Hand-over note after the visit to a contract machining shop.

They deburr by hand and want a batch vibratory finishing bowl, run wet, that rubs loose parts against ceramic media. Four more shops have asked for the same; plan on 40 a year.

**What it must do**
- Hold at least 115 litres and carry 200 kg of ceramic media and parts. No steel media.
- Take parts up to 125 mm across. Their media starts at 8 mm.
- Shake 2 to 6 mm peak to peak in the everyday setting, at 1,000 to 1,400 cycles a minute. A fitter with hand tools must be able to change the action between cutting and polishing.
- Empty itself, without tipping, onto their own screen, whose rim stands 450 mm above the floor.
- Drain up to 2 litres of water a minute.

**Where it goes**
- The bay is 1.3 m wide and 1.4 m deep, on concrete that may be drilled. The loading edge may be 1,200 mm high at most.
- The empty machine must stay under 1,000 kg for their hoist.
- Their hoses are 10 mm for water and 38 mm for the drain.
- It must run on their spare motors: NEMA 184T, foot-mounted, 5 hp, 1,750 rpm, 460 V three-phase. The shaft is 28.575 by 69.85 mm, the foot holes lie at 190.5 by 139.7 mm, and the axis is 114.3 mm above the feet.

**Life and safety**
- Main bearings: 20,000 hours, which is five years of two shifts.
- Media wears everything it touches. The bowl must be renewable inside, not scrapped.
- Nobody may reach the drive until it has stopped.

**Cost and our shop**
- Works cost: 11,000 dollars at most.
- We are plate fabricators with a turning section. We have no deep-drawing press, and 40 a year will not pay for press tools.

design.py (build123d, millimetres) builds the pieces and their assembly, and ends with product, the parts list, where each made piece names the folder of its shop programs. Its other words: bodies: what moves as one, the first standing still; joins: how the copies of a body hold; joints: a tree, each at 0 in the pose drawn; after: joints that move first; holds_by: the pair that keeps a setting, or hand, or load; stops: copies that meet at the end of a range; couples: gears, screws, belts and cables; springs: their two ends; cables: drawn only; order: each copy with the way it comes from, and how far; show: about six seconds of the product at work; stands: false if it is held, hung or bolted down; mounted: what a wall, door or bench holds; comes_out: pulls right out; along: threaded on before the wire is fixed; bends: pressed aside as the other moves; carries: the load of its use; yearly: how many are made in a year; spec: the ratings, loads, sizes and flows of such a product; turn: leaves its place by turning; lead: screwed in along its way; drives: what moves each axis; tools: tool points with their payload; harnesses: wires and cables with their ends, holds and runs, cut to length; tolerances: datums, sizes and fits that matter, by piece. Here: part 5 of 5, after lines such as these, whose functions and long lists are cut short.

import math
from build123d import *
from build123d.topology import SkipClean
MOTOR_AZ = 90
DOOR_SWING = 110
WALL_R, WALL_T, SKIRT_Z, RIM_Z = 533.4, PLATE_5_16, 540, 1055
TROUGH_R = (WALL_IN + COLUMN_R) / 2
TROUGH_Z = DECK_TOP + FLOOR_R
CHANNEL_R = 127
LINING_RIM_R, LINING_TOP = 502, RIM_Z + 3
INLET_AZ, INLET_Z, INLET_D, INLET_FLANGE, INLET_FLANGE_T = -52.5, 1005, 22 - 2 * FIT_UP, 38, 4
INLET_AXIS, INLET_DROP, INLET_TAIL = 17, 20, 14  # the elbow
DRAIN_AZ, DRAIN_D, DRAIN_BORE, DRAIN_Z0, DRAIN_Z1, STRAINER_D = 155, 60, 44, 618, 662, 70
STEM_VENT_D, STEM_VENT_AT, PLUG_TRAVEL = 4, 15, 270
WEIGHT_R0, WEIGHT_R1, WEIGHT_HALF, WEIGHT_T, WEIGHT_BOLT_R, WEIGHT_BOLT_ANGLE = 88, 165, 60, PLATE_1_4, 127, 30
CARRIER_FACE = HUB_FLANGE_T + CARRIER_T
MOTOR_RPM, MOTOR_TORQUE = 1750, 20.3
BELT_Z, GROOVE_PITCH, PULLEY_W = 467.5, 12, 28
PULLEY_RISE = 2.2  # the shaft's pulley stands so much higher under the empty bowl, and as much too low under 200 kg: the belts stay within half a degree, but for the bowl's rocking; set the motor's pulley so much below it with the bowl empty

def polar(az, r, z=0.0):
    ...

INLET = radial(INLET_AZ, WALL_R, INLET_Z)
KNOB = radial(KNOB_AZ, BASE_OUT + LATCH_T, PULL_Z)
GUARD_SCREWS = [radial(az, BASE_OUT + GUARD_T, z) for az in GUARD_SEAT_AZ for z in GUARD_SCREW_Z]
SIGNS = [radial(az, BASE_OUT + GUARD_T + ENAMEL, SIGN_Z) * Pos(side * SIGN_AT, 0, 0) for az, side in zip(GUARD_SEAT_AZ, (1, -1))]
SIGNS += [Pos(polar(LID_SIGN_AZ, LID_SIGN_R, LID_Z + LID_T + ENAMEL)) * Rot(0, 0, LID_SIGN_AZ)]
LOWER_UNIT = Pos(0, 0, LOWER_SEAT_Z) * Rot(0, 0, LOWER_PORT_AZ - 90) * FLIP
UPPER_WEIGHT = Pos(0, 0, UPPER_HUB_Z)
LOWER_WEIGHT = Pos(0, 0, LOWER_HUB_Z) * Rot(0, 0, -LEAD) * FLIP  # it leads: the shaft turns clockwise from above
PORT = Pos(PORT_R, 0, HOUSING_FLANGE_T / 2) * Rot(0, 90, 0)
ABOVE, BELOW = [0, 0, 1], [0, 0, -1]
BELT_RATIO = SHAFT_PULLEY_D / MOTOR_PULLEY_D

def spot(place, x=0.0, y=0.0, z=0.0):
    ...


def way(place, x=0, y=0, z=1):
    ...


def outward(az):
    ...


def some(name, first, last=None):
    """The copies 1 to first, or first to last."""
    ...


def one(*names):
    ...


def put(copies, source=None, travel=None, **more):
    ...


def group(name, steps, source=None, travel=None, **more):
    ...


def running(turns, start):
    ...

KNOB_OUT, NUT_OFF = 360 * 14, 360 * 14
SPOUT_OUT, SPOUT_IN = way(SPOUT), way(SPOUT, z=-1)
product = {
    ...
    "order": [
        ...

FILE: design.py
        *group("guard", [put("Guard band-1"), put("Guard top-1", ABOVE, 20), put("Guard floor-1", BELOW, 20), put("Guard collar-1", BELOW, 20),
                         *[put(f"Warning sign-{k}", way(at), 20) for k, at in enumerate(SIGNS[:2], 1)]], outward(MOTOR_AZ), 520),
        *[put(f"{name}-{k}", way(at), 100) for k, at in enumerate(GUARD_SCREWS, 1) for name in ("Guard washer", "Guard screw, thread lock")],
        put(one("Door knob", "Door knob stud"), way(KNOB), 30),
        *group("lid", [put("Lid-1"), put(some("Vent screen", 2), BELOW, 20), put("Warning sign-3", ABOVE, 20)], ABOVE, 30), put(some("Lid screw, thread lock", 3), ABOVE, 30),
        # the head is cast on its disc after the welding, and the wiper is stretched over it
        *group("plug", [put("Spout cover-1"), put("Cover handle-1", SPOUT_OUT, 30), put("Plug stem-1", SPOUT_IN, 30), put("Plug disc-1", SPOUT_IN, 30),
                        put("Plug head-1", SPOUT_IN, 30), put("Gasket-1", SPOUT_IN, PLUG_TRAVEL), put(some("Cover spacer", 2), SPOUT_IN, 30),
                        put("Plug wiper-1", SPOUT_IN, 60)], SPOUT_OUT, PLUG_TRAVEL + 30),
        put(some("Cover washer", 2), SPOUT_OUT, 30), put(some("Cover nut", 2), SPOUT_OUT, 30),
    ],
    "show": [
        *running(5, 0),
        {"move": {"left nut": NUT_OFF, "right nut": NUT_OFF}, "seconds": 0.5},
        {"move": {"plug": PLUG_TRAVEL}, "seconds": 0.8},
        *running(2, 5),
        {"move": {"knob": KNOB_OUT}, "seconds": 0.4},
        {"move": {"door": DOOR_SWING}, "seconds": 1},
        {"move": {"lead": 30}, "seconds": 0.6},
    ],

    "spec": {
        "grams": 907000, "size": [None, None, 1200], "volts": 460, "watts": 3700, "rpm": round(MOTOR_RPM / BELT_RATIO),
        # the G ports are threaded Rp, ISO 7, for taper fittings
        "mates": [["Shaft-1", "keyed shaft 45", spot(UPPER_WEIGHT), ABOVE], ["Weight hub-1", "keyed hub 45"], ["Bearing housing-2", "G1/8 port", spot(LOWER_UNIT * PORT), way(LOWER_UNIT * PORT)],
                  ["Inlet boss-1", "G1/4 port", spot(INLET, z=INLET_FLANGE_T), way(INLET)], ["Drain coupling-1", "G1 1/2"]],
        # the weights' pull at full speed, the belts' pull in resonance, and the motor's rated torque after the belts
        "loads": [{"on": "Upper weight carrier-1", "newtons": 9900, "way": way(UPPER_WEIGHT, 1, 0, 0), "at": spot(UPPER_WEIGHT, WEIGHT_BOLT_R, 0, CARRIER_FACE)},
                  {"on": "Lower weight carrier-1", "newtons": 13500, "way": way(LOWER_WEIGHT, 1, 0, 0), "at": spot(LOWER_WEIGHT, WEIGHT_BOLT_R, 0, CARRIER_FACE)},
                  {"on": "Shaft pulley-1", "newtons": 1900, "way": outward(MOTOR_AZ), "at": [0, 0, BELT_Z + PULLEY_RISE]},
                  {"joint": "shaft", "newton_metres": round(MOTOR_TORQUE * BELT_RATIO)}],
        "flows": [{"of": "water", "bar": 0, "in": spot(INLET, 0, 2 - INLET_DROP - INLET_TAIL, INLET_FLANGE_T + INLET_AXIS), "out": spot(INLET, z=LINING_RIM_R - WALL_R + 2), "bore": 6},
                  {"of": "water", "bar": 0, "in": polar(DRAIN_AZ, TROUGH_R, TROUGH_Z - CHANNEL_R - 2), "out": polar(DRAIN_AZ, TROUGH_R + 40, DRAIN_Z0 - 66), "bore": 3}],
    },
}
